**Hand-over after the visit to a dental supply house**

The customer equips dental laboratories and wants a benchtop gold electroforming unit to sell under its own label. The unit grows thin gold copings on lacquered dies in a warm, stirred plating bath. Technicians load it in the evening and expect finished copings in the morning.

**Work**
- One to six dies at a time, each up to 10 mm across, hung on the 1.2 mm copper wire that laboratories already use. Each is loaded and removed singly.
- Up to 100 mA for each die, set and monitored separately, because the dies differ in area.
- 55 to 400 ml of bath at 55 °C. Anode and temperature sensing must stay wet while the bath is stirred.
- Apart from the dies and their wires, nothing that the bath wets may contaminate it.

**Place**
- Shared benches against a wall, with cupboards 500 mm above the bench top. The bath vessel must come out for rinsing under them, without tools.
- Cell, controls and mains switch must be reachable from the front without lifting the unit.
- With its own cables, it may claim a circle of 550 mm in any position. Mass at most 14 kg.
- People lean on things: 50 N on the controls or on whatever steadies the vessel must do no harm, nor shift the unit.

**Supply and safety**
- 90 to 250 V through a standard IEC 60320 C14 inlet, 300 W at most.
- IEC 61010-1. Runs of twelve hours unattended, so one failed part must not overheat it.
- Outer metal that a hand may brush stays below 65 °C. An overflowing bath must not reach the electrics.

**Business**
- 150 units a year, at a middle price: laboratories compare, but they pay for reliability.
- The maker is an instrument builder with the usual subcontractors for cast, stamped, moulded, printed, machined, welded and bent parts, and for electronics, rubber and glass.

# The design

## What the brief asks of the layout

Three things decide the layout: a wall behind the unit, a cupboard above it, and hot salt solution beside mains wiring. The load cases are a 50 N hand on the knob or the cell's support, a filled cell of about 15 N, and a night without supervision.

| Choice | Taken | Rejected, and why |
|---|---|---|
| Reaching the rear | Turntable | A fixed unit has to be lifted, about 12 kg with hot bath aboard |
| Tower and cell | Side by side, joined by a low bridge | With the cell in front, its head (top at 299 mm) hides the knob (centre at 224 mm) |
| Bath range | Two glasses with one common top | In the large glass 55 ml stands only 13 mm deep, below the anode's tip |
| Heating | Hot plate under the glass | An immersion rod is one more surface in the bath that has to be sealed and rinsed |
| Stirring | Magnet under the glass | A shaft from above wants the axis, which the anode needs to be equally far from all six dies |
| Closing the cell | Bayonet ring | The head's own weight, about 6 N, cannot squeeze a seal that needs some 30 N |

## Turning without wandering

A bought 200 mm ball bearing lies in a recess under a 332 mm aluminium base. Three felt pads drag on the stand plate, and a ball plunger drops into one of twelve holes. I estimate 1.5 and 3 Nm, together 4.5 Nm. Pressing the knob with 50 N along its axis gives 3.4 Nm about the swivel, so the unit should stay put while the ball sits in a hole. Between holes only the felt's 1.5 Nm resist and it turns, so the latch called for below must hold there too. A pin and a post limit the turn to 348°, so the mains cord cannot wind up. No internal cable crosses the bearing.

## Heat and stirring through a closed floor

The floor of the well is the top of an aluminium cup. A 24 V, 150 W band heats its skirt, so no mains voltage lies under the liquid. Warming 400 ml by 35 K takes 0.4 × 4.18 × 35 = 59 kJ, or 6.5 minutes without losses. The dry joint between glass and plate will make it longer.

A 4 W brushless motor turns two samarium-cobalt magnets directly, without a reducer. Between magnets and stir bar lie 1.5 mm of air, 3 mm of aluminium and 1.8 mm of glass, 6.3 mm in all. The coupling should slip at about 5 mNm against the motor's 20 mNm, which leaves a margin for eddy drag in the aluminium.

At 55 ml the small glass is filled 24.6 mm deep, and anode and probe dip 16 mm. At 350 rpm I expect the level on the axis to sink 11 mm, which leaves 5 mm. The processor therefore limits speed by glass and volume, from 175 to 550 rpm. Dimples in both glasses, and ribs in the small one, break the vortex.

Two sponge rings keep an overflow out: one between cup and rim, one between rim and housing.

## Six dies, six currents

The anode is a 13 mm tube of platinised titanium mesh on the axis, with the bath probe inside. The wires hang on an 18 mm radius. Each passes a slit silicone septum into a stainless post, where an M5 thumb screw clamps it. At 0.2 Nm the clamp force is 0.2 / (0.2 × 0.005) = 200 N, and the die stays at the height where it was set.

One shared voltage would split the current by surface and contact, so each position has its own 100 mA sink, read back at its shunt.

## Holding and lifting the cell

The glass stands on the plate; a drop-in holder only guides it, with 0.6 mm of play a side. Two 8 mm pins keep the holder from tipping. A 50 N hand on its far rim acts 133 mm from them: 50 × 133 / 2 / 50.3 mm³ = 66 MPa in each pin, against some 200 MPa at which stainless 304 yields.

To clear the holder the cell rises up to 125 mm, which brings the head's top to 433 mm with the large glass, the taller of the two.

## Materials and processes at 150 a year

Only the large shell earns a mould: in three years its tool serves 450 units.

| Pieces | Material | Process and what it asks |
|---|---|---|
| Housing | ABS V0 | Injection moulded; 4 mm wall, 0.55° draft |
| Skirt blocks, hatch | ABS V0 | Filament printed; flame-retardant, since they close the wiring space |
| Holder, bezel, knob boss, front strip | PA12 | Powder printed; hollows and snap arms need no tool |
| Stand plate, floor plate, frame, mains guard, motor bracket | Galvanised steel DX51D | Laser cut, bent where needed; clinch nuts give thread in thin sheet |
| Base, spacers, heater cup, menu knob | Aluminium 6061-T6 | Turned |
| Magnet rotor | Free-cutting steel | Turned; carries the flux between the magnets |
| Well rim, thumb screws, gland | Stainless 303 | Turned |
| Closing clip, contact posts | Stainless 316 | Turned, then milled or drilled |
| Head body, lid, septum nuts, caps | PP | Turned, drilled; resists the bath |
| Anode stem | Titanium grade 2 | Turned; does not dissolve as an anode |
| Gaskets and head seal | Silicone sponge, foam | Cut from sheet |
| Contact rods | Copper | Cut from wire, pointed for the septa |
| Five circuit boards | FR4 | Etched and populated by an electronics supplier |

Bearing, motor, supply, heater, sensors, inlet, screen, encoder, fan, connectors, anode and glassware are bought.

## Keeping mains and bath apart

Mains enters at the bridge's rear, passes the fuses and the two-pole switch, and reaches the supply behind an earthed steel guard. The low-voltage harness is clipped to the guard's other side. Heater 150 W, motor 7 W, fan 1 W and electronics 12 W add up to 170 W, within the supply's 200 W.

A cup sensor controls the plate. A 130 °C limiter in series and a thermal fuse in the jacket act without the processor. Since 130 °C can still boil the bath if the heater's transistor sticks on, a second switch must cut the heater without the processor, when either the bath probe or a second cup sensor gets too warm. The cup stores about as much heat per kelvin as 55 ml of bath (0.25 × 0.9 against 0.055 × 4.18 kJ), so that sensor must act well below 130 °C; its setting is to be worked out. One ten-core cable joins the head to the column by a screwed plug.

## Assembly and service

1. Supply and boards go on the frame; motor, rotor and hot plate go on their bracket.
2. Frame, guard and bracket are screwed to the floor plate and wired.
3. The housing halts 70 mm above its seat while the one mains plug is latched in sight, then comes down and takes six screws from below.
4. Encoder and screen are plugged in, the bezel snaps on, and the head's coupling is closed through the hatch.
5. Base, bearing and stand follow from below; holder and cell drop in.

With the head shut, a screwdriver changes the septa and a hex key the anode.

## Check against the brief

The model that follows still lacks the six changes called for here, and all six hold up its release.

| Target | Verdict |
|---|---|
| Six dies of 10 mm, loaded singly | To be tested: 0.7 mm remains to the small glass's dimples, of which the head's play in the mouth can take 0.5 mm, so the wires must be straight. The last 0.2 mm is too little for hand-cut wire: marks on glass and head must keep the dimples between the dies, where about 3 mm remain |
| 100 mA each, separately | Met by the six sinks; accuracy to be tested |
| 55 to 400 ml at 55 °C, tips wet | To be tested; 5 mm of dip expected at worst |
| No contamination | Glass, PP, PTFE, silicone, rubber, titanium and platinum face the bath; to be tested in it |
| Cell out under 500 mm, no tools | Met: 433 mm with the large glass |
| Everything reached from the front | By turning; whether the swivel latch called for below stays in reach at every angle is to be checked |
| Circle of 550 mm | Met: about 460 mm with the head's cable, and the circle leaves 180 mm behind the inlet for the mains plug and cord |
| 14 kg | About 12 kg estimated; to be weighed |
| 50 N hand | Missed sideways: 50 N at the holder, 114 mm out, gives 5.7 Nm and turns the unit, as does a push on the knob between holes, so a hand-released latch must lock the swivel; its kind and place are to be worked out. Against tipping, the weight sets 16.6 Nm against 12.5. Pressed down, the pins hold; holder, the pins' ABS bosses, encoder, swivel drag and tipping to be tested, as is sliding, where the feet need a friction of 50 / 118 = 0.42 |
| 90 to 250 V, C14, 300 W | Met: supply rated 88 to 264 V, with a 170 W load; whether it gives that much at 90 V is to be tested |
| IEC 61010-1, unattended runs | Missed: one stuck transistor can overheat the bath, and a loose mains lead can get past the guard; the rest to be tested |
| Outer metal below 65 °C | Missed at the bare hot plate; elsewhere to be tested; a 1.7 mm air gap parts rim and cup |
| Overflow | To be tested, also at the mains inlet, which has no gasket and lies below the bridge's rear edge |
| Middle price | Not costed; parts and labour must be priced before release |

Weak spots that stay open:
- The hot plate lies bare while the cell is out, so the sign for a hot surface must be printed on the bridge beside the well; the model doesn't have it yet. A catch must hold the cell until the plate is below 65 °C, and keep the heater off without it; rinsing may have to wait. What drives the catch, and how it senses the glass, are to be worked out.
- The well gasket's squeeze depends on a stack of six pieces. I expect 26 to 41 %, and 17 to 50 % at worst; the overflow test must cover both ends.
- The guard leaves gaps of up to 7 mm beside the frame's sloping flange, and above its top about 15 mm between frame and housing, so separation there relies on the clips. Another 9 mm are open under that flange, and 4.5 mm under the guard's own side wall. The guard must be extended until no gap that a loose mains lead can reach is wide enough to pass it. Its shape is to be worked out, since the inlet's leads need slack for the housing to halt 70 mm up, and reach far when loose.
- After its 0.5 mm stroke the knob still stands 0.7 mm off its boss, so the encoder takes the full push. If its maker doesn't rate it for 50 N, the boss must rise to catch the knob just past its stroke.
- The tower overhangs the feet. 50 N on its outer edge tips with 50 × (0.213 - 0.141) = 3.6 Nm, and the off-centre weight makes the margin uncertain until tested. Sideways on the holder's top it tips with 50 × 0.25 = 12.5 Nm. Four feet inside the base's recess would set only 12 × 9.81 × 0.089 = 10.5 Nm of weight against that. The stand plate therefore spreads under the base's rim, 2 mm below it, and carries eight feet on a radius of 153 mm: 12 × 9.81 × 0.141 = 16.6 Nm. That is enough while the weight lies less than some 35 mm off the axis.

design.py (build123d, millimetres) builds the pieces and their assembly, and ends with product, the parts list, where each made piece names the folder of its shop programs. Its other words: bodies: what moves as one, the first standing still; joins: how the copies of a body hold; joints: a tree, each at 0 in the pose drawn; stops: copies that meet at the end of a range; followers: pushed along until they touch; cables: drawn only; order: each copy with the way it comes from, and how far; show: about six seconds of the product at work; beside: lies by the product; carries: the load of its use; yearly: how many are made in a year; spec: the ratings, loads, sizes and flows of such a product; drives: what moves each axis; tools: tool points with their payload. Part 1 of 4:

FILE: design.py
"""Benchtop dental gold electroforming unit: a control tower and a heated, stirred plating cell on a turntable."""

import functools
import math

from build123d import *


LOW = (Align.CENTER, Align.CENTER, Align.MIN)
HIGH = (Align.CENTER, Align.CENTER, Align.MAX)
CLEAR = {3: 3.4, 4: 4.5, 5: 5.5}  # clearance holes, ISO 273
PITCH = {3: 0.5, 4: 0.7, 5: 0.8, 8: 1.25, 10: 1.5}  # ISO 261
TAP_DRILL, PILOT_EXTRA = {3: 2.5, 4: 3.3, 5: 4.2, 8: 6.8, 10: 8.5}, 1.5  # a blind thread is drilled so much deeper
CLINCH_HOLE = {4: 5.4, 5: 6.4}
EDGE = 0.5  # broken edges and lead-ins
CORD, CORD_FITTED, CORD_GROOVE = 1.5, 1.2, 2  # every O-ring is squeezed by a fifth, and fills three quarters of its groove

# Turntable; the swivel axis is the origin
BASE_R, BASE_CROWN_R = 166, 147
BASE_Z, BASE_EDGE_Z, BASE_TOP = 8, 14, 25
RECESS_R, RECESS_Z = 143, 14
FOOT_D, FOOT_H, FOOT_R, FEET = 20, 3, 153, 8
STAND_R, STAND_T = 164, 3  # spreads under the base's rim, 2 below it, so that the feet stand far out
RACE_R0, RACE_R, RACE_R1, RACE_H = 76, 88, 100, 7  # 200 mm turntable bearing
RACE_INNER_SCREW_R, RACE_OUTER_SCREW_R, RACE_SCREWS, RACE_THREAD = 82, 94, 4, 6.5
PAD_D, PAD_H, PAD_R, PADS = 20, 10, 128, 3  # felt, squeezed by a fifth: 1.5 N m of drag
DETENT_R, DETENT_D, DETENTS, DETENT_GAP = 108, 3.5, 12, 0.3  # a ball plunger adds 3 N m every 30 degrees: together 25 N at the head's plug
STOP_R, STOP_PIN_D, STOP_PIN_L, STOP_SUNK, STOP_POST_D, STOP_POST_L = 62, 6, 14, 7, 7.1, 10  # keep the mains cord from winding up
SWIVEL_BACK = 15  # how far the unit turns clockwise to its stop
SPACER_D = 16
SPACERS = [(-111, 39), (-107, -40), (11, -49), (90, -78), (134, 8)]
BOND_WASHER = (5.3, 10)  # toothed, under each base screw: they bite into the bare recess, and bond the base to the earthed floor plate

# Housing
WALL = 4
DRAFT, DRAFT_Z, SLIDE_DRAFT = 0.55, 160, 1  # the walls lean in by DRAFT, and have their sizes at DRAFT_Z
SEAM = 0.4
BODY_Z = 32
TOWER_CORNER = (-56, -90)  # of the tower's back and the side toward the bridge
TOWER_TURN = 28
TOWER_W, TOWER_D, TOWER_BULGE, TOWER_ROUND = 178, 113, 23, 4
TOWER_TOP, RIDGE_Y, SLOPE_ANGLE = 322, 34, 45
BRIDGE_TOP, BRIDGE_COVE, CREASE, CREASE_ROUNDS = 124, 6, 2, (6, 3)  # the bridge bends away CREASE beyond the tower's side
CELL_X, CELL_Y, STATION_TURN = 113, -17, -87
PEDESTAL_R, PEDESTAL_TOP, WELL_HOLE_R = 62, 126, 51.5
COLUMN_R0, COLUMN_R1, COLUMN_HALF, COLUMN_TOP, COLUMN_ROUND = 72, 104, 47, 250, 1.5
NOTCH_HALF, NOTCH_Z, NOTCH_DRAFT, TAIL_ROUND = 17.5, 212, 4, 2
HATCH_HALF, HATCH_TOP, HATCH_T, HATCH_SCREW_Z = 21, 125, 2, 42
DOOR_HALF, DOOR_TOP, HOOK_LAP, CUBE = 17, 118, 4, 14  # the opening behind the hatch
STRIP_W, STRIP_T = 55, 1.2
BLOCK_W, BLOCK_L, BLOCK_H, BLOCK_SCREW_X = 20, 14, 24, 8  # cemented inside the skirt
BLOCK_SUNK, BLOCK_PLAY = 1.5, 0.2  # each in a moulded seat, whose ledge sets its height
INSERT_HOLE, INSERT_L = 5.6, 8.1  # M4 heat-set insert
GUIDE_D, GUIDE_L, GUIDE_SUNK, GUIDE_R, GUIDE_Y = 8, 60, 28, 88, 15
GUIDE_BORE, GUIDE_BOSS_D, RIB_T = 8.1, 14, 2.5

# Screen and knob, measured on the slope: y down from the ridge, z out of it
BEZEL_L, BEZEL_T, BEZEL_WALL = 104, 12, 3
WINDOW_W, WINDOW_L, WINDOW_Y, WINDOW_BEVEL = 130, 76, 52, 2
SCREEN_W, SCREEN_L, SCREEN_FRAME, SCREEN_T = 154, 90, (140, 86), 7
SCREEN_HOLES, DECK_OPENING = (147, 80), (134, 76)
SCREEN_BOSS_D, SCREEN_PILOT, SCREEN_HEAD_HOLE = 6.6, (2.3, 8.5), 7
SCREEN_GASKET_W, SCREEN_GASKET_T, SCREEN_GASKET_FITTED = 2.5, 2, 1.5  # the screen's own screws squeeze the foam, so the snaps carry none of it
SNAP_X, SNAP_Y, SNAP_W, SNAP_T, SNAP_BARB = 80, (26, 84), 10, 1.5, 0.9
KNOB_Y, KNOB_D, KNOB_TOP, KNOB_BOSS_TOP, KNOB_BAND, KNOB_DOME = 139, 40, 14, 2.8, 10, 1.5  # the knob stands 1.2 over its boss, and the push switch takes 0.5
KNOB_FLUTES, KNOB_FLUTE_D, KNOB_FLUTE_R = 24, 3, 20.7
KNOB_PLUG_D, KNOB_WELL_D, KNOB_WELL_Z, KNOB_PANEL, KNOB_WINDOW_Y, KNOB_WINDOW_Z = 22, 17, -16, 3, 121.5, 206
KNOB_HUB_D, KNOB_HUB_Z, KNOB_SCREW_Z = 14, -4, 7.5
NEST, NEST_DEPTH = (12.2, 13.6), 4  # a pocket in the boss leads the encoder in and keeps it from turning

# Mains inlet with switch and fuse drawer, IEC 60320 C14
INLET_X, INLET_Z, INLET_W, INLET_H, INLET_T = -20.5, 78, 28.5, 66, 2.5
INLET_CUT, INLET_PANEL, INLET_BEHIND, INLET_TAB_W, INLET_TAB_L = (26.4, 62), 3, 26, 4.8, 8
C14_Y, C14_W, C14_H, C14_PITCH = -21.5, 24.4, 16.4, 14
SWITCH_Y, DRAWER_Y, ROCKER_TILT = 3, 23, 9

# Chassis
FLOOR_T, FLOOR_PLAY = 3, 0.5
FRAME_T, FRAME_BEND, FRAME_Y, FRAME_W, FRAME_TOP = 2, 2, 46, 140, 254
FRAME_FOOT, FRAME_SIDE, FRAME_SIDE_Z, FRAME_SCREW_X, FRAME_SCREW_Y = 26, 16, (44, 244), (-50, 0, 50), 62
FRAME_GUSSET, FRAME_TOE, FRAME_TOE_SCREW = 50, 18, (59, 85)  # the side flanges widen downward, and each has a screwed foot
GUARD_T, GUARD_BEND, GUARD_X, GUARD_Y, GUARD_TOP = 1.5, 1.5, (71.5, 145), (35, 92), 118  # shuts the mains leads off from the well; measured like the tower
GUARD_FOOT, GUARD_FOOT_END, GUARD_SCREW_X, GUARD_SCREW_Y = 16, 138, (84, 124), 83
GUARD_VENT, GUARD_VENT_AT, GUARD_VENTS, GUARD_VENT_PITCH = (38, 2), (61, 79), 13, 5  # narrower than a mains lead; the floor under those leads is closed
MAINS_COUPLING_AT, MAINS_POLE_PITCH = (-20, -60), 4.2
MAINS_CLIP_D, MAINS_CLIP_X, HARNESS_CLIP_D, HARNESS_CLIP_X, HARNESS_Z = 5, 68, 10, 120, 72  # the mains clip grips its bundle of 5.2
FAN_AT, COUPLING_X = (15, 102), 76
GROMMET_X, GROMMET_Z = -26, 50
SUPPLY_L, SUPPLY_W, SUPPLY_H, SUPPLY_Z, SUPPLY_HOLES = 215, 115, 30, 169, (150, 50)
SUPPLY_ENDS, SUPPLY_PITCH, SUPPLY_STEP, SUPPLY_VENTS = 9, 9.5, 17, (23, 12)
BOARD_W, BOARD_H, BOARD_T, BOARD_HOLES, BOARD_HOLE_D = 120, 56, 1.6, (110, 46), 3.2
BOARD_Z = {"power": 100, "current": 160, "processor": 220}
STANDOFF_D, STANDOFF_L = 4.2, 8
ENCODER_BOARD = (40, 26)
ENCODER_H, ENCODER_BUSH, ENCODER_SHAFT, ENCODER_SHAFT_L, ENCODER_FLAT, ENCODER_LUG = 6.5, 7, 6, 30, 4.5, 5.6
ENCODER_PINS = [(-2.5, -7.5), (0, -7.5), (2.5, -7.5), (-2.5, 7), (2.5, 7)]
EARTH_AT, WELL_EARTH_AT = (34, 36), (-46, 12)  # studs, measured like the tower and like the well
VENT_W, VENT_L, VENT_PITCH = 3, 24, 8

# Well, measured from the cell axis with x toward the column
RIM_R0, RIM_R1, RIM_TOP, RIM_DISH, RIM_LAND = 44.5, 65, 137, 2, 3
RIM_SCREW_R, RIM_SCREWS, RIM_THREAD, RIM_SPIGOT = 55, 6, 5, 3
RIM_GASKET_R, RIM_GASKET_W, RIM_GASKET_T, RIM_GROOVE = 60, 4, 3, (5, 2)  # sponge outside the screws keeps spills from under the rim; the groove sets its squeeze
RIM_GAP = 1.7
PLATE_Z = 130
CUP_R, CUP_WALL, CUP_Z, CUP_FLOOR, CUP_SKIN, CUP_POCKET_R, CUP_THREAD = 48.5, 4, 93, 10, 3, 23, 6
# The well's sponge is squeezed by 2 and presses with 70 N. Bracket, posts, cup, rim, shell and blocks stray by 0.45 together (26 to 41 %), and by 1 at worst (17 to 50 %).
GASKET_T, GASKET_FITTED, CUP_STEP = 6, 4, 2  # it stands on a step round the hot plate
HEATER_T, HEATER_Z, LAGGING_T = 1.5, (94, 119), 4
POSTS, POST_L = [(-30, 0), (28, 23), (28, -23)], 30
LIMITER_X, SENSOR_AT, CUP_EARTH_AT = 34, (-30, -16), (-31, 18)
BRACKET_T, BRACKET_BEND, BRACKET_L, BRACKET_W, BRACKET_FOOT_L, BRACKET_SPAN = 2, 2, 72, 68, 44, 104
BRACKET_SCREWS, BRACKET_TAPER, BRACKET_NOTCH = (24, 88), 12, (9, 22)  # the limiter's receptacles hang through the notch
MOTOR_D, MOTOR_L, MOTOR_PILOT, MOTOR_SCREW_R, MOTOR_SHAFT, MOTOR_SHAFT_L = 42, 36, 16, 14, 5, 30
ROTOR_D, ROTOR_T, ROTOR_HUB_D, ROTOR_Z, ROTOR_TOP, ROTOR_SCREW_Z = 42, 5, 14, 100, 122, 107
MAGNET_D, MAGNET_H, MAGNET_R, MAGNET_SUNK, MAGNET_PLAY = 12, 5, 13, 1.5, 0.1
STIR_TURN = 70
STIR_RPM = {  # the highest speed from so many ml on; even without baffles, the funnel leaves anode and probe wet and the bath below the head
    "small cell": {55: 350, 100: 550},  # 30 mm bar: the level on the axis sinks 11 and 28, and the tips dip 5 and 9
    "large cell": {150: 175, 200: 250, 260: 350},  # 60 mm bar: it sinks 9, 17 and 34, and the tips dip 11, 14 and 12
}

# Cell
GLASS = 1.8
CELL_FOOT_R, CELL_H, LARGE_CELL_H = 28.5, 119, 128
CELL_R, CELL_LIP_R, CELL_LIP_T, CELL_MOUTH_R, CELL_NECK = 38, 41.5, 3, 34.5, 10  # both cells have this top, so one head, seal and clip close either
CELL_STEP = 81  # where the small cell widens, inside the collar
BAFFLES, CELL_TURN = 3, 55
RIB = (27, 38, 2.5)  # in the small cell: height of the middle, length, depth
DIMPLE, LARGE_DIMPLE, DIMPLE_TIP = (31, 16, 3), (33, 22, 12), 7  # pushed into the wall: height, mouth, depth; they end outside the dies
COLLAR_R, COLLAR_MOUTH_R, COLLAR_RIBS, COLLAR_RIB_STEP, COLLAR_RIB_TOP, COLLAR_ROUND = 46, 44.2, 31, 8, 245, 1
COLLAR_BORE_R, COLLAR_CONE_Z, HOLDER_WALL = 38.6, 245, 3  # a cone leads the glass into the bore, which guides it
CLIP_R0, CLIP_R1, CLIP_TOP = 41.8, 43.5, 257.6
CLIP_LIP_R, CLIP_LIP_T, CLIP_TURN, CLIP_SLOT, CLIP_LAND = 39, 1.5, 30, 3, 5
CLIP_RAMP = 2.4  # the loose ring lies 1.2 low in the collar, the free seal holds the head 0.8 high, and the pins still pass under the fingers
CLIP_FLUTES, CLIP_FLUTE_D, CLIP_FLUTE_R, CLIP_FLUTE_H = 24, 6, 45.8, 4  # a grip for wet fingers, on the edge that lies inside the collar
PIN_D, PIN_HOLE, PIN_L, PIN_Z, PINS, PIN_TURN = 2, 1.98, 10, 253.8, 3, 15
SEAL_T, SEAL_FITTED, SEAL_BORE_R, SEAL_R, SEAL_GROOVE = 3, 2.2, 33.3, 37.5, 3.2  # sponge, which presses with 30 N
HEAD_Z, HEAD_TOP, HEAD_R0, HEAD_R1 = 258, 284, 41.5, 43.5
SPIGOT_R, SPIGOT_Z, HEAD_POCKET_R, HEAD_POCKET_Z, NUT_WELL_R, NUT_WELL_Z = 34, 245, 31.5, 280, 10, 277.3
POSITIONS, POSITION_TURN = 6, 30
CONTACT_D, CONTACT_R, CONTACT_Z, CONTACT_TOP, CONTACT_THREAD = 14, 21, 262, 282, 5.5
CONTACT_FACE, CONTACT_PLAY, CONTACT_LEAD, CONTACT_RING, CONTACT_RING_Z = 5.5, 0.1, 0.6, 11.5, 277.5  # an O-ring on each post parts its clamp from the board's room
KEY_AT, KEY_SUNK, KEY_HOLE = (2.5, 4), 6, 2.1  # a pin in the post's foot turns its thread toward the thumb screw
ROD_R, ROD_HOLE, ROD_BORE, ROD_DEPTH = 18, 2, 1.6, 12.5  # where a rod hangs, so that a die of 10 clears the baffles, and its holes in head and post
SEPTUM_D, SEPTUM_T, SEPTUM_SEAT = 6, 1.5, (6.5, 1.3)  # slit silicone, which shuts each rod hole with or without a rod
SEPTUM_THREAD, SEPTUM_TAPPED, SEPTUM_NUT_L, SEPTUM_NOSE = 10, 10.5, 13, (8.2, 3)  # it lies in a hollow nut, which is screwed in from below
SEPTUM_FUNNEL, SEPTUM_SLOT = 6, 1.5
THUMB_Z, THUMB_R, THUMB_D, THUMB_T, THUMB_DOME = 271, 45.5, 25, 6.5, 3.5
THUMB_FLUTES, THUMB_FLUTE_D, THUMB_FLUTE_R = 20, 2.5, 12.7
THUMB_NECK_D, THUMB_NECK_L, THUMB_L, THUMB_HOLE, THUMB_RELIEF = 8, 16.5, 27, 8.5, (3.9, 1.5)
THUMB_RING, THUMB_RING_Z, THUMB_MOUTH = 6, -12.5, 12  # an O-ring on the neck keeps rinse water out, in a reamed hole with a lead-in
THUMB_THREAD, THUMB_POINT, THUMB_TAPPED, THUMB_TRAVEL = 5, (3.5, 3), 7.5, 1.2  # M5 with a dog point
LID_R0, LID_R1, LID_TOP, LID_ROUND = 44.7, 42.2, 299, 2
LID_HOLLOW_R, LID_HOLLOW_Z, LID_SPIGOT_R, LID_SPIGOT_H = 27.5, 295.5, 29.3, 3.5  # the step between the two radii holds board and posts down
LID_PLAY, LID_RING = 0.1, 62  # an O-ring round the spigot seals the lid, inside its screws
LID_SEAT_Z, LID_SCREW_HOLE, LID_PILOT = 293, 3.2, (2.3, 10)
CAP_D, CAP_H, CAP_R, CAP_TURN = 8, 3, 36, 47
CAP_COLOURS = {"Green": "#3c5f45", "Red": "#a82c35", "Yellow": "#f0b830", "Black": "#26262a", "Blue": "#3a6c9c", "White": "#dcdad2"}
GLAND_TURN, GLAND_D, GLAND_T, GLAND_SEAT_R, GLAND_HOLES, GLAND_HOLE_D, GLAND_HOLE_R = 60, 15, 3, 41.4, 6, 1.8, 5.3
GLAND_THREAD, GLAND_PITCH, GLAND_L, GLAND_BORE, GLAND_RELIEF = 10, 1, 7.5, 5.6, (8.6, 1.5)  # tapped in the head itself
GLAND_SEAT_D, GLAND_DRILL, GLAND_RUBBER, GLAND_RUBBER_FITTED = 16, 9, (9, 4.2), 3.4  # spot face, tap drill, and the rubber that grips the cable
CABLE_D = 5.5
CORE_WELL_D, CORE_WELL_R, CORE_WELL_Z = 8, 25, 265
VENT_D, VENT_R, VENT_TURN = 2, 28, 180
HEAD_BOARD_R, HEAD_BOARD_BORE = 28.5, 8.4
ANODE_D, ANODE_T, ANODE_Z, ANODE_L = 13, 0.5, 140, 101
MESH_AROUND, MESH_ROWS, MESH_STEP, MESH_HOLE = 5, 14, 6, (5.8, 9)
ANODE_SEAM, ANODE_TURN = 0.4, -90
STEM_SEAT_L, STEM_COLLAR_D, STEM_FLATS, STEM_D, STEM_TOP, STEM_THREAD_L, STEM_BORE = 10, 16, 13, 8, 289, 14, 4.1
STEM_RING, WAVE_GAP = 8, 0.7  # an O-ring seals the stem, and a wave washer follows the plastic's creep
PROBE_D, PROBE_Z, PROBE_L = 4, ANODE_Z, 140  # 16 deep in the least bath of the small cell, 19 in that of the large one
SOCKET_R, SOCKET_Z, SOCKET_FLATS, SOCKET_FLANGE_T = 86.5, 229, 22, 2.5
SOCKET_THREAD, SOCKET_PITCH, SOCKET_L, SOCKET_PAD = 16, 1.5, 8, 2.5  # screwed from outside into a pad of the wall
PLUG_L = 54

# What lies on the bench: x, y and turn
LARGE_BEAKER_AT, STEPPED_BEAKER_AT, TALL_BEAKER_AT = (149, -220), (240, -185, -150), (276, -73, -140)
SPARE_H = 126
TICK_ML, TICKS, TICK_W, TICK_DEPTH, TICK_ANGLE = 50, 6, 0.7, 0.2, 18
BOX_W, BOX_L, BOX_H, BOX_WALL, BOX_LID_H, BOX_NECK = 50, 145, 26, 1.5, 8, 6
BOX_AT, BOX_LID_AT, SPARE_BAR_AT = (-158, -227, 10), (-230, -221, 14), (-95, -242, 10)
ROD_D, ROD_L, ROD_POINT = 1.2, 125, 0.3
ROD_LAYERS = [(0, 11, 4.2), (-5, 10, 3.6), (4, 9, 3.7), (-8, 8, 3.8), (3, 7, 4), (-10, 7, 3.5), (4, 5, 4.5)]  # turn, count, spacing
STICK_D, STICK_L, STICKS_AT = 8, 80, [(4, -20, -4), (-7, 22, -8)]
BAR_SMALL, BAR_LARGE = (6, 30), (10, 60)
BAR_SEAMS, BAR_SEAM_R = (-0.28, -0.1, 0.1, 0.28), 0.3  # rings in the coat, as parts of the length

# Temperature limiter, earth lugs, grommet, plunger, fan, clips and connectors, as sold
LIMITER_CAP = 17  # cap's brim
LIMITER_CAP_H = 4.5  # top of the cap's collar
LIMITER_BODY = 15  # body diameter
LIMITER_BODY_H = 11  # top of the body
LIMITER_TOP = 20  # top of the tabs
LIMITER_TAB = 6.3  # tab width
LIMITER_TAB_T = 0.8  # tab thickness
LIMITER_PITCH = 24  # between the screws
LIMITER_HOLE = 3.4  # screw hole
LIMITER_LONG = 32  # length over the bracket
LUG_HOLE = 4.3  # hole in the ring
LUG_B = 8  # ring's outer diameter
LUG_T = 0.75  # ring thickness
LUG_F = 7  # from the stud's axis to the sleeve
LUG_H = 10  # sleeve length
LUG_BARREL = 3.3  # barrel's outer diameter; its bore is BARREL - 2 T
LUG_BARRELL = 4.8  # barrel length
LUG_SLEEVE = 4.3  # sleeve diameter before crimping
RUBBER_GROMMET_HOLE = 12  # hole in the panel
RUBBER_GROMMET_T = FRAME_T  # panel thickness
RUBBER_GROMMET_BORE = 8  # bore, for the cable
RUBBER_GROMMET_OD = 16  # flange diameter
RUBBER_GROMMET_F = 2  # flange thickness, each side
RUBBER_GROMMET_H = 6  # height over all
RUBBER_GROMMET_SKIN = 0  # skin that closes the bore at the outer face, 0 if open
PLUNGER_D, PLUNGER_L, PLUNGER_BALL, PLUNGER_STROKE, PLUNGER_SLOT = 8, 16, 4.5, 1.5, (1.2, 1.5)
FAN_S, FAN_T, FAN_PITCH, FAN_HOLE, FAN_BORE, FAN_HUB, FAN_BLADES, FAN_STRUT = 40, 10, 32, 3.5, 37.4, 21, 7, 2
PCLIP_W, PCLIP_T, PCLIP_LEGS, PCLIP_HOLE, PCLIP_SCREW, PCLIP_END = 10, 1.2, 2.6, 4.4, 8, 13  # the last two from the rim of the cable
RECEPTACLE_L, RECEPTACLE_ON = 20, 7  # length, and how much of the tab it takes
COUPLING, MAINS_COUPLING = (12, 28, 6), (14, 32, 8)  # the first, 13.4 across its corners, passes the tapped hole of the socket


def drafted(z):
    """How far the housing's walls stand in at that height."""
    return (z - DRAFT_Z) * math.tan(math.radians(DRAFT))


# Sizes and places that follow from these
SPLAY = -drafted(BODY_Z)
HATCH_SEAT = COLUMN_R1 + SPLAY - WALL - 0.4
FLOOR_TOP = BODY_Z + FLOOR_T
FRONT_R = ((TOWER_W / 2) ** 2 + TOWER_BULGE**2) / (2 * TOWER_BULGE)
FRONT_Y = TOWER_D + TOWER_BULGE - FRONT_R
CUP_CEILING = PLATE_Z - CUP_FLOOR
GASKET_Z = PLATE_Z - CUP_STEP
KNOB_BORE_Z = KNOB_WELL_Z - KNOB_PANEL + ENCODER_SHAFT_L  # the knob is pushed home on the end of the shaft
BRACKET_TOP = CUP_CEILING - POST_L
CELL_TOP = PLATE_Z + CELL_H
HEAD_STEP_Z = CELL_TOP + SEAL_FITTED
CLIP_Z = CELL_TOP - CELL_LIP_T - CLIP_LIP_T
POSITION_ANGLES = [POSITION_TURN + k * 360 / POSITIONS for k in range(POSITIONS)]
CAP_ANGLES = [CAP_TURN + k * 360 / POSITIONS for k in range(POSITIONS)]
PIN_ANGLES = [PIN_TURN + k * 360 / PINS for k in range(PINS)]
STOP_GAP = math.degrees(2 * math.asin((STOP_PIN_D + STOP_POST_D) / 4 / STOP_R))
SWIVEL_RANGE = [-SWIVEL_BACK, round(360 - SWIVEL_BACK - 2 * STOP_GAP, 1)]
SCREEN_Z = -BEZEL_WALL - SCREEN_GASKET_FITTED - SCREEN_T
FLIP = Rot(180, 0, 0)
PLUGS = {  # where the cables meet the boards
    "power": {"supply": (26, -22), "heater": (-26, -22), "motor": (-46, 0), "sensor": (-22, 21), "fan": (-8, 21), "bus": (22, 20)},
    "current": {"head": (-46, 0), "bus": (22, -20)},
    "processor": {"bus": (22, -20), "screen": (-22, 20), "encoder": (-46, -4)},
    "encoder": {"processor": (-14, 0)},
    "head": {"cable": (12.5, GLAND_TURN), "probe": (12.5, GLAND_TURN + 180)},  # radius and angle
}
TOWER = Location((*TOWER_CORNER, 0), (0, 0, -TOWER_TURN)) * Pos(-TOWER_W / 2, 0, 0)  # x across, y from the back forward
SLOPE = TOWER * Location((0, RIDGE_Y, TOWER_TOP), (-SLOPE_ANGLE, 0, 0))
KNOB = SLOPE * Pos(0, KNOB_Y, 0)
ENCODER = KNOB * Location((0, 0, KNOB_WELL_Z - KNOB_PANEL), (0, 0, 180))
SCREEN = SLOPE * Pos(0, WINDOW_Y, SCREEN_Z)
CELL = Pos(CELL_X, CELL_Y, 0)
STATION = CELL * Rot(0, 0, STATION_TURN)
STIRRER = CELL * Rot(0, 0, STIR_TURN)
CREASE_X = TOWER_W / 2 + CREASE
CREASES = [(TOWER * Pos(CREASE_X, y)).position for y in (0, FRONT_Y + math.sqrt(FRONT_R**2 - CREASE_X**2))]
BRIDGE_BACK, BRIDGE_FRONT = (crease.Y for crease in CREASES)
INLET = Location((INLET_X, BRIDGE_BACK + drafted(INLET_Z), INLET_Z), (90 - DRAFT, 0, 0))
SOCKET = STATION * Rot(0, 0, COLUMN_HALF) * Location((SOCKET_R, -drafted(SOCKET_Z), SOCKET_Z), (DRAFT - 90, 0, 0))
WEB = Plane(origin=(0, FRAME_Y, 0), x_dir=(-1, 0, 0), z_dir=(0, 1, 0)).location  # the frame's upright, seen from the front
SUPPLY = TOWER * Plane(origin=(0, FRAME_Y, SUPPLY_Z), x_dir=(0, 0, -1), z_dir=(0, -1, 0)).location
BOARD = {name: TOWER * WEB * Pos(0, z, STANDOFF_L) for name, z in BOARD_Z.items()}


def polar(r, angle):
    return r * math.cos(math.radians(angle)), r * math.sin(math.radians(angle))


def ring(r, count, first=0):
    return [polar(r, first + k * 360 / count) for k in range(count)]


def corners(w, h, x=0, y=0):
    return [(x + i * w / 2, y + j * h / 2) for i in (-1, 1) for j in (-1, 1)]


def at(place, x=0, y=0, z=0):
    return tuple((place * Pos(x, y, z)).position)


def radial(angle, r, z):
    """A place at that radius and height whose z points outward and whose y points up."""
    return Plane(origin=(*polar(r, angle), z), x_dir=(*polar(1, angle + 90), 0), z_dir=(*polar(1, angle), 0)).location


# What stands on the floor plate, and its screws
SKIRT = [  # places on the housing's outline, with x pointing inward
    TOWER * Pos(-TOWER_W / 2, 98), *[TOWER * Location((x, 0, 0), (0, 0, 90)) for x in (-72, 72)],
    Location((30, BRIDGE_FRONT, 0), (0, 0, -90)), Location((34, BRIDGE_BACK, 0), (0, 0, 90)), STATION * Rot(0, 0, COLUMN_HALF) * Location((80, 0, 0), (0, 0, -90)),
]
BLOCKS = [place * Pos(WALL + drafted(FLOOR_TOP), 0, FLOOR_TOP) for place in SKIRT]
HOUSING_SCREWS = [at(block, BLOCK_SCREW_X)[:2] for block in BLOCKS]
HATCH_CUBE = STATION * Pos(HATCH_SEAT - CUBE / 2, 0, HATCH_SCREW_Z)
FRAME_SCREWS = [(x, FRAME_SCREW_Y) for x in FRAME_SCREW_X] + [(side * FRAME_TOE_SCREW[0], FRAME_TOE_SCREW[1]) for side in (-1, 1)]
GUARD_SCREWS = [(x, GUARD_SCREW_Y) for x in GUARD_SCREW_X]
CHASSIS_SCREWS = [at(TOWER, *p)[:2] for p in FRAME_SCREWS + GUARD_SCREWS] + [at(STATION, *p)[:2] for p in corners(*BRACKET_SCREWS)] + [at(HATCH_CUBE)[:2]]
EARTH, WELL_EARTH = TOWER * Pos(*EARTH_AT, FLOOR_TOP), STATION * Pos(*WELL_EARTH_AT, FLOOR_TOP)
FAN = TOWER * Pos(*FAN_AT, FLOOR_TOP)
FAN_SCREWS = [at(FAN, *p)[:2] for p in corners(FAN_PITCH, FAN_PITCH)]
TERMINAL_Y = FRAME_Y - SUPPLY_H + 10  # the supply's screw terminals, from the tower's back
MAINS_CLIP = TOWER * Location((MAINS_CLIP_X, TERMINAL_Y, FLOOR_TOP), (0, 0, 90))
HARNESS_CLIP = TOWER * Plane(origin=(HARNESS_CLIP_X, GUARD_Y[1], HARNESS_Z), x_dir=(0, 0, 1), z_dir=(0, 1, 0)).location
MAINS_CLIP_SCREW, HARNESS_CLIP_SCREW = (clip * Pos(d / 2 + PCLIP_SCREW, 0) for clip, d in ((MAINS_CLIP, MAINS_CLIP_D), (HARNESS_CLIP, HARNESS_CLIP_D)))
MAINS_SOCKET = Location((*MAINS_COUPLING_AT, FLOOR_TOP), (0, 0, -90))
MAINS_FOOT = (-MAINS_COUPLING[0] / 2 - PCLIP_W / 2, -MAINS_COUPLING[1] / 4)
MAINS_SOCKET_SCREW = MAINS_SOCKET * Pos(*MAINS_FOOT)
# Every opening in the floor lies on the safe side of the guard, 7 above the metal base and 25 inside its crown, so that no finger gets in and no burning drop out
VENTS = [Location((48 + k * VENT_PITCH, y, 0), (0, 0, 90)) for y in (-57, -27) for k in (-1, 0, 1)]
VENTS += [STATION * Pos(x, -k * VENT_PITCH) for x in (-28, 0, 28) for k in range(1 if x else 0, 4)]


def outline(points, plane=Plane.XZ):
    """A closed sketch; a third number rounds that corner or, if negative, chamfers it."""
    with BuildSketch(plane) as shape:
        Polygon(*[p[:2] for p in points], align=None)
        for a, b, size in (p for p in points if len(p) == 3):
            corner = shape.vertices().sort_by_distance((a, b, 0))[0]
            if size > 0:
                fillet(corner, size)
            else:
                chamfer(corner, -size)
    return shape.sketch


def sector(r0, r1, half, inset=0, plane=Plane.XY):
    """Part of a ring about +x, its flanks moved in by inset."""
    apex = inset / math.sin(math.radians(half))
    x, y = polar(3 * r1, half)
    with BuildSketch(plane) as shape:
        Polygon((apex, 0), (apex + x, -y), (apex + x, y), align=None)
        Circle(r1, mode=Mode.INTERSECT)
        if r0:
            Circle(r0, mode=Mode.SUBTRACT)
    return shape.sketch


def up(place, z):
    return place * Pos(0, 0, z)


def level(place, z):
    return Plane(up(place, z))


def blind_thread(d, depth):
    CounterBoreHole(TAP_DRILL[d] / 2, d / 2, depth, depth + PILOT_EXTRA)


def dome_radius(d, height):
    return (d * d / 4 + height**2) / (2 * height)


# ---- Turntable

BASE_SECTION = [(0, BASE_TOP), (BASE_CROWN_R, BASE_TOP), (BASE_R, BASE_EDGE_Z, 2), (BASE_R, BASE_Z, -1), (RECESS_R, BASE_Z, -1), (RECESS_R, RECESS_Z, 1.2), (0, RECESS_Z)]
RACE_OUTER_SCREWS = ring(RACE_OUTER_SCREW_R, RACE_SCREWS, 45)
RACE_INNER_SCREWS = ring(RACE_INNER_SCREW_R, RACE_SCREWS)
STOP_POST_AT = polar(STOP_R, -SWIVEL_BACK - STOP_GAP)
STOP_HOLE = STOP_PIN_D - 0.02


def make_base():
    with BuildPart() as base:
        revolve(outline(BASE_SECTION), Axis.Z)
        with Locations(*SPACERS):
            Hole(CLEAR[5] / 2)
        with Locations((DETENT_R, 0)):  # M8
            Hole(PLUNGER_D / 2)
        with Locations(Pos(STOP_R, 0, RECESS_Z) * FLIP):
            Hole(STOP_HOLE / 2, STOP_SUNK)
        with Locations(*[Pos(x, y, RECESS_Z) * FLIP for x, y in RACE_OUTER_SCREWS]):
            blind_thread(4, RACE_THREAD)
    return base.part


def make_stand_plate():
    with BuildPart() as stand:
        with BuildSketch():
            Circle(STAND_R)
            for size, places in ((CLEAR[4], RACE_INNER_SCREWS), (DETENT_D, ring(DETENT_R, DETENTS)), (STOP_POST_D, [STOP_POST_AT])):
                with Locations(*places):
                    Circle(size / 2, mode=Mode.SUBTRACT)
        extrude(amount=STAND_T)
    return stand.part


SPACER_SECTION = [(CLEAR[5] / 2, BODY_Z - BASE_TOP), (SPACER_D / 2, BODY_Z - BASE_TOP, -EDGE), (SPACER_D / 2, 0, -EDGE), (CLEAR[5] / 2, 0)]


def make_spacer():
    with BuildPart() as spacer:
        revolve(outline(SPACER_SECTION), Axis.Z)
    return spacer.part


# ---- Housing and covers


def tower_plan(inset=0):
    """Tower and bridge at the housing's lower edge."""
    x = TOWER_W / 2
    back, front = CREASES
    with BuildSketch(Plane.XY.offset(BODY_Z)) as plan:
        with BuildLine():
            Polyline(back, (CELL_X, BRIDGE_BACK), (CELL_X, BRIDGE_FRONT), front)
            ThreePointArc(front, at(TOWER, 0, TOWER_D + TOWER_BULGE), at(TOWER, -x, TOWER_D))
            Polyline(at(TOWER, -x, TOWER_D), at(TOWER, -x), back)
        make_face()
        if not inset:
            for crease, size in zip(CREASES, CREASE_ROUNDS):
                fillet(plan.vertices().sort_by_distance(crease)[0], size)
        offset(amount=SPLAY - inset, kind=Kind.INTERSECTION)
    return plan.sketch


@functools.cache
def tower_body(inset=0):
    """Tower and bridge as one solid, or with inset the room in them. The round of the tower's edges runs on through the cove along the bridge."""
    x, far = TOWER_W / 2 - inset, 2 * TOWER_W
    top, deck = TOWER_TOP - inset / math.cos(math.radians(SLOPE_ANGLE)), BRIDGE_TOP - inset
    rise = math.tan(math.radians(SLOPE_ANGLE))
    roof = [(-RIDGE_Y, 0), (2 * TOWER_D, 0), (2 * TOWER_D, top - (2 * TOWER_D - RIDGE_Y) * rise), (RIDGE_Y, top), (-RIDGE_Y, top - 2 * RIDGE_Y / rise)]
    over_bridge = [(x - drafted(deck), deck, BRIDGE_COVE + inset), (far, deck), (far, far), (x - drafted(far), far)]
    with BuildPart() as tower:
        extrude(tower_plan(inset), TOWER_TOP, taper=DRAFT)
        extrude(outline(roof, Plane(TOWER * Plane.YZ.location)), far, both=True, mode=Mode.INTERSECT)
        extrude(outline(over_bridge, Plane(TOWER * Plane.XZ.location)), far, both=True, mode=Mode.SUBTRACT)
        if not inset:
            along_cove = tower.edges().filter_by(Axis((0, 0, 0), polar(1, 90 - TOWER_TURN)))
            fillet([e for e in tower.edges() if e not in along_cove and e.center().Z > BRIDGE_TOP - 1 and e.center().X < CELL_X - 1], TOWER_ROUND)
    return tower.part


def notch_wedge(inset=0, depth=0):
    """The room for the holder's tail: a wedge about the cell axis that widens upward."""
    x, y = polar(2 * COLUMN_R1, NOTCH_HALF)
    with BuildPart() as wedge:
        for z in (NOTCH_Z - depth, COLUMN_TOP + WALL):
            apex = (inset - (z - NOTCH_Z) * math.tan(math.radians(NOTCH_DRAFT))) / math.sin(math.radians(NOTCH_HALF))
            with BuildSketch(Plane.XY.offset(z)):
                Polygon((apex, 0), (apex + x, -y), (apex + x, y), align=None)
        loft(ruled=True)
    return wedge.part


def station_body(inset=0):
    """Pedestal and column as one solid, or with inset the room in them."""
    grow, deck = SPLAY - inset, PEDESTAL_TOP - inset
    with BuildPart() as station:
        extrude(sector(0, COLUMN_R1 + grow, COLUMN_HALF, -grow, Plane.XY.offset(BODY_Z)), COLUMN_TOP - inset - BODY_Z, taper=DRAFT)
        with Locations((0, 0, deck)):
            Cone(COLUMN_R0 + inset + drafted(deck), COLUMN_R0 + inset + drafted(COLUMN_TOP + 1), COLUMN_TOP + 1 - deck, align=LOW, mode=Mode.SUBTRACT)
        add(notch_wedge(-inset, inset), mode=Mode.SUBTRACT)
        if not inset:
            fillet([e for e in station.edges() if e.center().Z > deck + 1], COLUMN_ROUND)
        with Locations((0, 0, BODY_Z)):
            Cone(PEDESTAL_R + grow, PEDESTAL_R - inset - drafted(deck), deck - BODY_Z, align=LOW)
    return STATION * station.part


def layer(r, proud, sunk, top, window, taper=0):
    """A layer of a round, drafted wall of radius r, within a window in plan."""
    section = [(r - drafted(z) + out, z) for z, out in ((BODY_Z, -sunk), (BODY_Z, proud), (top, proud), (top, -sunk))]
    with BuildPart() as patch:
        revolve(outline(section, Plane.XZ.rotated((0, 0, 180))), Axis.Z)
        extrude(window, top + 1, taper=taper, mode=Mode.INTERSECT)
    return patch.part


def front_layer(proud, play, top):
    """The strip's place in the tower's front."""
    with BuildSketch() as window:
        Rectangle(STRIP_W + 2 * (play + drafted(0)), 2 * FRONT_R, align=(Align.CENTER, Align.MIN))
    return Pos(0, FRONT_Y) * layer(FRONT_R, proud, STRIP_T, top, window.sketch, -DRAFT)


STRIP_TOP = TOWER_TOP - (TOWER_D + TOWER_BULGE - RIDGE_Y) * math.tan(math.radians(SLOPE_ANGLE)) - 1
BLOCK_LEAN = BLOCK_H * math.tan(math.radians(DRAFT))
GUIDES = [(GUIDE_R, -GUIDE_Y), (GUIDE_R, GUIDE_Y)]
RIM_SCREW_PLACES = ring(RIM_SCREW_R, RIM_SCREWS)
SCREEN_SCREWS = corners(*SCREEN_HOLES, 0, WINDOW_Y)
DECK_WINDOWS = [(0, WINDOW_Y, *DECK_OPENING, 3)] + [(s * (SNAP_X + SNAP_T / 2 + 0.4), y, SNAP_T + 1.2, SNAP_W + WALL + 1, EDGE) for s in (-1, 1) for y in SNAP_Y]
SCREEN_HEAD_HOLES = [SLOPE * Pos(*p, -BEZEL_T) for p in SCREEN_SCREWS]  # drilled in a jig


@functools.cache
def housing_room():
    with BuildPart() as room:
        add(tower_body(WALL))
        with Locations(SLOPE * Pos(0, BEZEL_L + WALL, -BEZEL_T - WALL)):
            Box(2 * TOWER_W, 2 * BEZEL_L, 2 * BEZEL_T, align=(Align.CENTER, Align.MAX, Align.MIN), mode=Mode.SUBTRACT)
        add(station_body(WALL))
        with BuildSketch(Plane.XY.offset(BODY_Z)):  # the wall is thinned for the inlet's snaps
            with Locations((INLET_X, BRIDGE_BACK - SPLAY + INLET_PANEL)):
                Rectangle(INLET_W + 8, 2 * WALL, align=(Align.CENTER, Align.MIN))
        extrude(amount=INLET_Z + INLET_H / 2 - BODY_Z, taper=DRAFT)
        with BuildSketch(level(STATION, NOTCH_Z - GUIDE_SUNK - RIB_T)):  # bosses of the guide pins, ribbed to both walls
            with Locations(*GUIDES):
                Circle(GUIDE_BOSS_D / 2)
                Rectangle(COLUMN_R1 - COLUMN_R0 + 2 * WALL, RIB_T)
        extrude(amount=GUIDE_SUNK, taper=-DRAFT, mode=Mode.SUBTRACT)
        with BuildSketch(Plane(SOCKET * Location((0, SOCKET_FLATS / 2, 0), (90, 0, 0)))):  # the pad for the socket's thread
            Rectangle(COLUMN_R1 - COLUMN_R0, 2 * (WALL + SOCKET_PAD))
        extrude(amount=COLUMN_TOP - SOCKET_Z + SOCKET_FLATS / 2, taper=-DRAFT, mode=Mode.SUBTRACT)
        with BuildSketch(*[level(block, -FLOOR_T) for block in BLOCKS]):  # seats of the skirt blocks
            with Locations((drafted(BODY_Z) - drafted(FLOOR_TOP) - BLOCK_SUNK, 0)):
                Rectangle(WALL, BLOCK_W + 2 * (BLOCK_PLAY + BLOCK_LEAN), align=(Align.MIN, Align.CENTER))
        extrude(amount=FLOOR_T + BLOCK_H, taper=DRAFT)
    return room.part


def make_housing(drilled=True):
    with BuildPart() as housing:
        add(tower_body())
        with Locations(SLOPE * Pos(0, BEZEL_L, -BEZEL_T)):  # seat of the bezel
            Box(2 * TOWER_W, 2 * BEZEL_L, 2 * BEZEL_T, align=(Align.CENTER, Align.MAX, Align.MIN), mode=Mode.SUBTRACT)
        add(station_body())
        add(housing_room(), mode=Mode.SUBTRACT)

        with Locations(up(STATION, PEDESTAL_TOP)):  # the well, and the screws of its rim
            Cone(WELL_HOLE_R, WELL_HOLE_R + 0.1, WALL, align=HIGH, mode=Mode.SUBTRACT)
            with Locations(*RIM_SCREW_PLACES):
                Hole(CLEAR[3] / 2, WALL)
        with Locations(*[STATION * Pos(*p, NOTCH_Z) for p in GUIDES]):
            Cone(GUIDE_D / 2 + 0.02, GUIDE_D / 2 + 0.28, GUIDE_SUNK, align=HIGH, mode=Mode.SUBTRACT)
        add(TOWER * front_layer(1, SEAM, TOWER_TOP), mode=Mode.SUBTRACT)  # the strip's channel has draft, and runs out at the top
        add(STATION * layer(COLUMN_R1, 1, HATCH_T, HATCH_TOP, sector(0, 2 * COLUMN_R1, HATCH_HALF)), mode=Mode.SUBTRACT)
        add(STATION * layer(COLUMN_R1, 0, WALL + 1, DOOR_TOP, sector(0, 2 * COLUMN_R1, DOOR_HALF)), mode=Mode.SUBTRACT)
        with BuildSketch(level(INLET, -WALL)):
            RectangleRounded(*INLET_CUT, 2)
        extrude(amount=WALL + 1, taper=-SLIDE_DRAFT, mode=Mode.SUBTRACT)

        for x, y, width, length, corner in DECK_WINDOWS:
            with BuildSketch(level(Pos(at(SLOPE, x, y, -BEZEL_T - WALL / 2)) * Rot(0, 0, -TOWER_TURN), -length / 2 - WALL)):
                RectangleRounded(width - length * math.tan(math.radians(DRAFT)), length * math.cos(math.radians(SLOPE_ANGLE)), corner)
            extrude(amount=length + 2 * WALL, taper=-DRAFT, mode=Mode.SUBTRACT)
        with BuildSketch(level(TOWER, KNOB_WINDOW_Z)):
            with Locations((0, KNOB_WINDOW_Y)):
                RectangleRounded(KNOB_PLUG_D + 0.2, KNOB_D, 8, align=(Align.CENTER, Align.MIN))
        extrude(amount=KNOB_D, taper=-DRAFT, mode=Mode.SUBTRACT)

        if drilled:
            with Locations(*SCREEN_HEAD_HOLES):
                Hole(SCREEN_HEAD_HOLE / 2, WALL + 1)
            with Locations(SOCKET):  # M16 x 1.5
                Hole(SOCKET_THREAD / 2, SOCKET_L)
    return housing.part


def make_skirt_block():
    """Pushed up against the ledge of its seat, and cemented there. The floor plate stops on the six."""
    section = [(-BLOCK_SUNK, 0), (BLOCK_L, 0, -EDGE), (BLOCK_L, BLOCK_H / 2), (WALL, BLOCK_H), (BLOCK_LEAN - BLOCK_SUNK, BLOCK_H)]
    with BuildPart() as block:
        extrude(outline(section), BLOCK_W / 2, both=True)
        with Locations(Pos(BLOCK_SCREW_X, 0) * FLIP):
            Hole(INSERT_HOLE / 2, INSERT_L + PILOT_EXTRA)
    return block.part


def make_front_strip():
    with BuildPart() as strip:
        add(front_layer(0, 0, STRIP_TOP))
        with Locations(TOWER.inverse() * KNOB):
            Cylinder(KNOB_D / 2 + SEAM, 2 * KNOB_D, mode=Mode.SUBTRACT)
    return strip.part


def make_knob_boss():
    """Sits astride the edge of the slope under the knob, and carries the encoder."""
    foot = KNOB_WELL_Z - KNOB_PANEL
    with BuildPart() as boss:
        with Locations((0, 0, foot)):
            Cylinder(KNOB_D / 2, KNOB_BOSS_TOP - foot, align=LOW)
        add(KNOB.inverse() * tower_body(), mode=Mode.SUBTRACT)
        with Locations((0, 0, foot - NEST_DEPTH)):
            Cylinder(KNOB_PLUG_D / 2, KNOB_BOSS_TOP - foot + NEST_DEPTH, align=LOW)
            Box(*NEST, NEST_DEPTH, align=LOW, mode=Mode.SUBTRACT)
        chamfer(boss.edges().group_by(Axis.Z)[0].filter_by(GeomType.LINE), EDGE)
        with Locations((0, 0, KNOB_BOSS_TOP)):
            CounterBoreHole(ENCODER_BUSH / 2 + 0.15, KNOB_WELL_D / 2, KNOB_BOSS_TOP - KNOB_WELL_Z)
    return boss.part


def make_bezel():
    width = TOWER_W - 2 * drafted(TOWER_TOP)
    with BuildPart() as bezel:
        add(SLOPE.inverse() * tower_body())
        with Locations((0, BEZEL_L - SEAM, -BEZEL_T)):
            Box(2 * TOWER_W, 2 * BEZEL_L, 2 * BEZEL_T, align=(Align.CENTER, Align.MAX, Align.MIN), mode=Mode.INTERSECT)
        with BuildSketch(Plane.XY.offset(-BEZEL_T)):  # the joint shows as a fine groove
            with Locations((0, BEZEL_L / 2)):
                Rectangle(2 * TOWER_W, 2 * BEZEL_L)
                Rectangle(width - 2 * SEAM - 1, BEZEL_L - 2 * SEAM - 1, mode=Mode.SUBTRACT)
        extrude(amount=2 * SEAM, mode=Mode.SUBTRACT)
        with BuildSketch(Plane.XY.offset(-BEZEL_WALL)):
            with Locations((0, BEZEL_L / 2)):
                RectangleRounded(width - 2 * BEZEL_WALL, BEZEL_L - 2 * BEZEL_WALL, 2)
        extrude(amount=-BEZEL_T, mode=Mode.SUBTRACT)
        for z, more in ((0, WINDOW_BEVEL), (-BEZEL_WALL + 1, 0)):
            with BuildSketch(Plane.XY.offset(z)):
                with Locations((0, WINDOW_Y)):
                    RectangleRounded(WINDOW_W + 2 * more, WINDOW_L + 2 * more, 1.5 + more)
        loft(mode=Mode.SUBTRACT)
        with BuildSketch():
            with Locations((0, WINDOW_Y)):
                RectangleRounded(WINDOW_W, WINDOW_L, 1.5)
        extrude(amount=-BEZEL_WALL, mode=Mode.SUBTRACT)
        with Locations(*[(*p, SCREEN_Z + BOARD_T) for p in SCREEN_SCREWS]):  # the screen is screwed on from behind
            Cylinder(SCREEN_BOSS_D / 2, SCREEN_T + SCREEN_GASKET_FITTED - BOARD_T, align=LOW)
            Cylinder(SCREEN_PILOT[0] / 2, SCREEN_PILOT[1], align=LOW, mode=Mode.SUBTRACT)
        catch = -BEZEL_T - WALL  # four arms snap under the deck; their flanks slope, so a blade in the groove lifts the bezel off
        arm = [(SNAP_X, -BEZEL_WALL), (SNAP_X, catch), (SNAP_X - SNAP_BARB, catch - EDGE), (SNAP_X - SNAP_BARB, catch - 1), (SNAP_X + EDGE, catch - 4), (SNAP_X + SNAP_T, catch - 4), (SNAP_X + SNAP_T, -BEZEL_WALL)]
        for side in (-1, 1):
            for y in SNAP_Y:
                extrude(outline([(side * x, z) for x, z in arm], Plane.XZ.offset(-y)), SNAP_W / 2, both=True)
    return bezel.part


def make_screen_gasket():
    with BuildPart() as gasket:
        with BuildSketch():
            RectangleRounded(WINDOW_W + 1 + 2 * SCREEN_GASKET_W, WINDOW_L + 1 + 2 * SCREEN_GASKET_W, 1 + SCREEN_GASKET_W)
            RectangleRounded(WINDOW_W + 1, WINDOW_L + 1, 1, mode=Mode.SUBTRACT)
        extrude(amount=SCREEN_GASKET_T)
    return gasket.part


def make_hatch():
    door = sector(0, 2 * COLUMN_R1, DOOR_HALF, SEAM)
    back = COLUMN_R1 - drafted(DOOR_TOP) - WALL - 0.3
    hook = [(back + 1, DOOR_TOP - SEAM), (back, DOOR_TOP - SEAM), (back, DOOR_TOP + HOOK_LAP), (back - 2.5, DOOR_TOP + HOOK_LAP), (back - 2.5, DOOR_TOP - 3), (back + 1, DOOR_TOP - 8)]
    with BuildPart() as hatch:
        revolve(outline(hook, Plane.XZ.rotated((0, 0, 180))), Axis.Z)  # hooks behind the wall
        extrude(door, HATCH_TOP, mode=Mode.INTERSECT)
        add(layer(COLUMN_R1, 0, HATCH_T, HATCH_TOP - SEAM, sector(0, 2 * COLUMN_R1, HATCH_HALF, SEAM)))
        add(layer(COLUMN_R1, 0, WALL, DOOR_TOP - SEAM, door))
        with Locations(radial(0, HATCH_SEAT, HATCH_SCREW_Z)):
            Cylinder(CUBE / 2, 1, align=LOW)
        with Locations(radial(0, COLUMN_R1 + SPLAY, HATCH_SCREW_Z)):
            CounterBoreHole(CLEAR[4] / 2, 4.1, EDGE, WALL + 1)
    return hatch.part

def make_holder():
    """It stays in for the run, and is lifted off its pins by the shoulders beside its tail."""
    height = COLUMN_TOP - NOTCH_Z
    bottom, lean = Plane.XY.offset(NOTCH_Z), drafted(NOTCH_Z + height / 2)
    with BuildPart() as holder:
        extrude(sector(COLLAR_R, COLUMN_R1 - lean, COLUMN_HALF, 0, bottom), height)
        add(notch_wedge(SEAM), mode=Mode.INTERSECT)
        fillet(holder.edges().group_by(Axis.Z)[0].filter_by(GeomType.LINE), TAIL_ROUND)  # leads the tail into its notch
        with BuildSketch(bottom):
            Circle(COLLAR_R)
            add(sector(0, COLUMN_R0 + lean - SEAM, COLUMN_HALF, lean))
        extrude(amount=height)
        fillet(holder.edges().group_by(Axis.Z)[-1], COLLAR_ROUND)
        revolve(outline([(0, NOTCH_Z), (COLLAR_BORE_R, NOTCH_Z), (COLLAR_BORE_R, COLLAR_CONE_Z - COLLAR_MOUTH_R + COLLAR_BORE_R), (COLLAR_MOUTH_R, COLLAR_CONE_Z), (COLLAR_MOUTH_R, COLUMN_TOP), (0, COLUMN_TOP)]),
                Axis.Z, mode=Mode.SUBTRACT)
        with BuildSketch(bottom):  # grip ribs
            with Locations(*[polar(COLLAR_R + 2.2, 180 + (k - (COLLAR_RIBS - 1) / 2) * COLLAR_RIB_STEP) for k in range(COLLAR_RIBS)]):
                Circle(3)
        extrude(amount=COLLAR_RIB_TOP - NOTCH_Z, mode=Mode.SUBTRACT)
        with BuildSketch(bottom):  # hollow from below
            add(sector(COLLAR_MOUTH_R + HOLDER_WALL, COLUMN_R0 - SEAM - HOLDER_WALL, COLUMN_HALF, HOLDER_WALL))
            add(sector(COLLAR_MOUTH_R + HOLDER_WALL, COLUMN_R1 - lean - HOLDER_WALL, NOTCH_HALF, SEAM + HOLDER_WALL))
            with Locations(*GUIDES):
                Circle(GUIDE_BOSS_D / 2, mode=Mode.SUBTRACT)
                Rectangle(COLUMN_R1, RIB_T, mode=Mode.SUBTRACT)
        extrude(amount=height - HOLDER_WALL, mode=Mode.SUBTRACT)
        with Locations(*[Pos(*p, NOTCH_Z) * FLIP for p in GUIDES]):
            CounterSinkHole(GUIDE_BORE / 2, GUIDE_BORE / 2 + 1, GUIDE_L - GUIDE_SUNK + 1, 90)
    return holder.part


KNOB_FOOT = KNOB_TOP - KNOB_BAND
KNOB_SECTION = [(0, KNOB_TOP + KNOB_DOME), (KNOB_D / 2, KNOB_TOP + KNOB_DOME), (KNOB_D / 2, KNOB_FOOT, -EDGE), (KNOB_HUB_D / 2, KNOB_FOOT, 1), (KNOB_HUB_D / 2, KNOB_HUB_Z, -EDGE),
                (ENCODER_SHAFT / 2, KNOB_HUB_Z, -EDGE), (ENCODER_SHAFT / 2, KNOB_BORE_Z), (0, KNOB_BORE_Z)]
KNOB_SCREW_SEAT = 10  # the set screw's thread ends at this radius


def make_menu_knob():
    crown = dome_radius(KNOB_D, KNOB_DOME)
    with BuildPart() as knob:
        revolve(outline(KNOB_SECTION), Axis.Z)
        with Locations((0, 0, KNOB_TOP + KNOB_DOME - crown)):
            Sphere(crown, mode=Mode.INTERSECT)
        with Locations(*ring(KNOB_FLUTE_R, KNOB_FLUTES)):
            Hole(KNOB_FLUTE_D / 2)
        with Locations(radial(-90, KNOB_D / 2, KNOB_SCREW_Z)):  # M3
            CounterBoreHole(1.5, CLEAR[3] / 2, KNOB_D / 2 - KNOB_SCREW_SEAT, KNOB_D / 2)
    return knob.part


# ---- Chassis

FLOOR_HOLES = [(CLEAR[4], HOUSING_SCREWS + CHASSIS_SCREWS), (CLINCH_HOLE[5], SPACERS), (CLINCH_HOLE[4], [at(MAINS_CLIP_SCREW)[:2], at(MAINS_SOCKET_SCREW)[:2]]),
               (4, [at(EARTH)[:2], at(WELL_EARTH)[:2]]), (CLEAR[3], FAN_SCREWS), (FAN_BORE, [at(FAN)[:2]])]


def make_floor_plate():
    inset = WALL + FLOOR_PLAY
    with BuildPart() as plate:
        with BuildSketch():
            add(Pos(0, 0, -BODY_Z) * tower_plan(inset))
            add(sector(0, COLUMN_R1 + SPLAY - inset, COLUMN_HALF, inset - SPLAY, Plane(STATION)))
            with Locations(CELL):
                Circle(PEDESTAL_R + SPLAY - inset)
            for size, places in FLOOR_HOLES:
                with Locations(*places):
                    Circle(size / 2, mode=Mode.SUBTRACT)
            with Locations(*VENTS):
                SlotOverall(VENT_L, VENT_W, mode=Mode.SUBTRACT)
        extrude(amount=FLOOR_T)
    return plate.part


STANDOFFS = [p for z in BOARD_Z.values() for p in corners(*BOARD_HOLES, 0, z)]
SUPPLY_SCREWS = corners(SUPPLY_HOLES[1], SUPPLY_HOLES[0], 0, SUPPLY_Z)
FRAME_TOE_Z = FRAME_FOOT + FRAME_T
FRAME_HOLES = [(STANDOFF_D, STANDOFFS), (CLEAR[4], SUPPLY_SCREWS), (RUBBER_GROMMET_HOLE, [(-GROMMET_X, GROMMET_Z)])]


def make_frame():
    """The upright that carries supply and boards: x across, y up, z forward."""
    t, r, half = FRAME_T, FRAME_BEND, FRAME_W / 2
    flat, (low, top) = half - t - r, FRAME_SIDE_Z
    with BuildPart() as frame:
        channel = [(-half, FRAME_GUSSET), (-half, 0, r + t), (half, 0, r + t), (half, FRAME_GUSSET), (half - t, FRAME_GUSSET), (half - t, t, r), (t - half, t, r), (t - half, FRAME_GUSSET)]
        extrude(outline(channel, Plane.XZ.offset(-top)), top - low)
        extrude(outline([(low, 0), (top, 0), (top, FRAME_SIDE), (low, FRAME_GUSSET)], Plane.YZ), half, both=True, mode=Mode.INTERSECT)
        toe = [(half, low), (half, FLOOR_TOP, r + t), (half - FRAME_TOE, FLOOR_TOP), (half - FRAME_TOE, FLOOR_TOP + t), (half - t, FLOOR_TOP + t, r), (half - t, low)]
        for side in (-1, 1):
            extrude(outline([(side * p[0], *p[1:]) for p in toe], Plane.XY.offset(FRAME_TOE_Z)), FRAME_GUSSET - FRAME_TOE_Z, dir=(0, 0, 1))
        angle = [(FRAME_TOP, 0), (FRAME_TOP, t), (FLOOR_TOP + t, t, r), (FLOOR_TOP + t, FRAME_FOOT), (FLOOR_TOP, FRAME_FOOT), (FLOOR_TOP, 0, r + t)]
        extrude(outline(angle, Plane.YZ), flat - t, both=True)
        for size, places in FRAME_HOLES:
            with Locations(*[(*p, t) for p in places]):
                Hole(size / 2, t)
        with Locations(*[Location((-x, FLOOR_TOP, y - FRAME_Y), (90, 0, 0)) for x, y in FRAME_SCREWS]):
            Hole(CLINCH_HOLE[4] / 2, t)
    return frame.part


GUARD_Z = FLOOR_TOP + GUARD_BEND + 2 * GUARD_T


def make_mains_guard():
    """An earthed wall from the frame round the inlet to the bridge's back."""
    t, r, (x0, x1), (y0, y1) = GUARD_T, GUARD_BEND, GUARD_X, GUARD_Y
    with BuildPart() as guard:
        extrude(outline([(x0, y1), (x0, y1 - t), (x1 - t, y1 - t, r), (x1 - t, y0), (x1, y0), (x1, y1, r + t)], Plane.XY.offset(GUARD_Z)), GUARD_TOP - GUARD_Z)
        foot = [(y1, GUARD_Z), (y1 - t, GUARD_Z), (y1 - t, FLOOR_TOP + t, r), (y1 - GUARD_FOOT, FLOOR_TOP + t), (y1 - GUARD_FOOT, FLOOR_TOP), (y1, FLOOR_TOP, r + t)]
        extrude(outline(foot, Plane.YZ.offset(x0)), GUARD_FOOT_END - x0)
        with Locations(*[(*p, FLOOR_TOP + t) for p in GUARD_SCREWS], TOWER.inverse() * HARNESS_CLIP_SCREW):
            Hole(CLINCH_HOLE[4] / 2, t)
        with BuildSketch(Plane.YZ.offset(x1)):  # the supply's warm air leaves by these slots
            with Locations(GUARD_VENT_AT), GridLocations(0, GUARD_VENT_PITCH, 1, GUARD_VENTS):
                SlotOverall(*GUARD_VENT)
        extrude(amount=-t, mode=Mode.SUBTRACT)
    return guard.part


def make_board(name):
    with BuildPart() as board:
        with BuildSketch():
            RectangleRounded(BOARD_W, BOARD_H, 2)
            with GridLocations(*BOARD_HOLES, 2, 2):
                Circle(BOARD_HOLE_D / 2, mode=Mode.SUBTRACT)
        extrude(amount=BOARD_T)
    board.part.label = name
    return board.part


def make_power_board():
    return make_board("power")


def make_current_board():
    return make_board("current")


def make_processor_board():
    return make_board("processor")
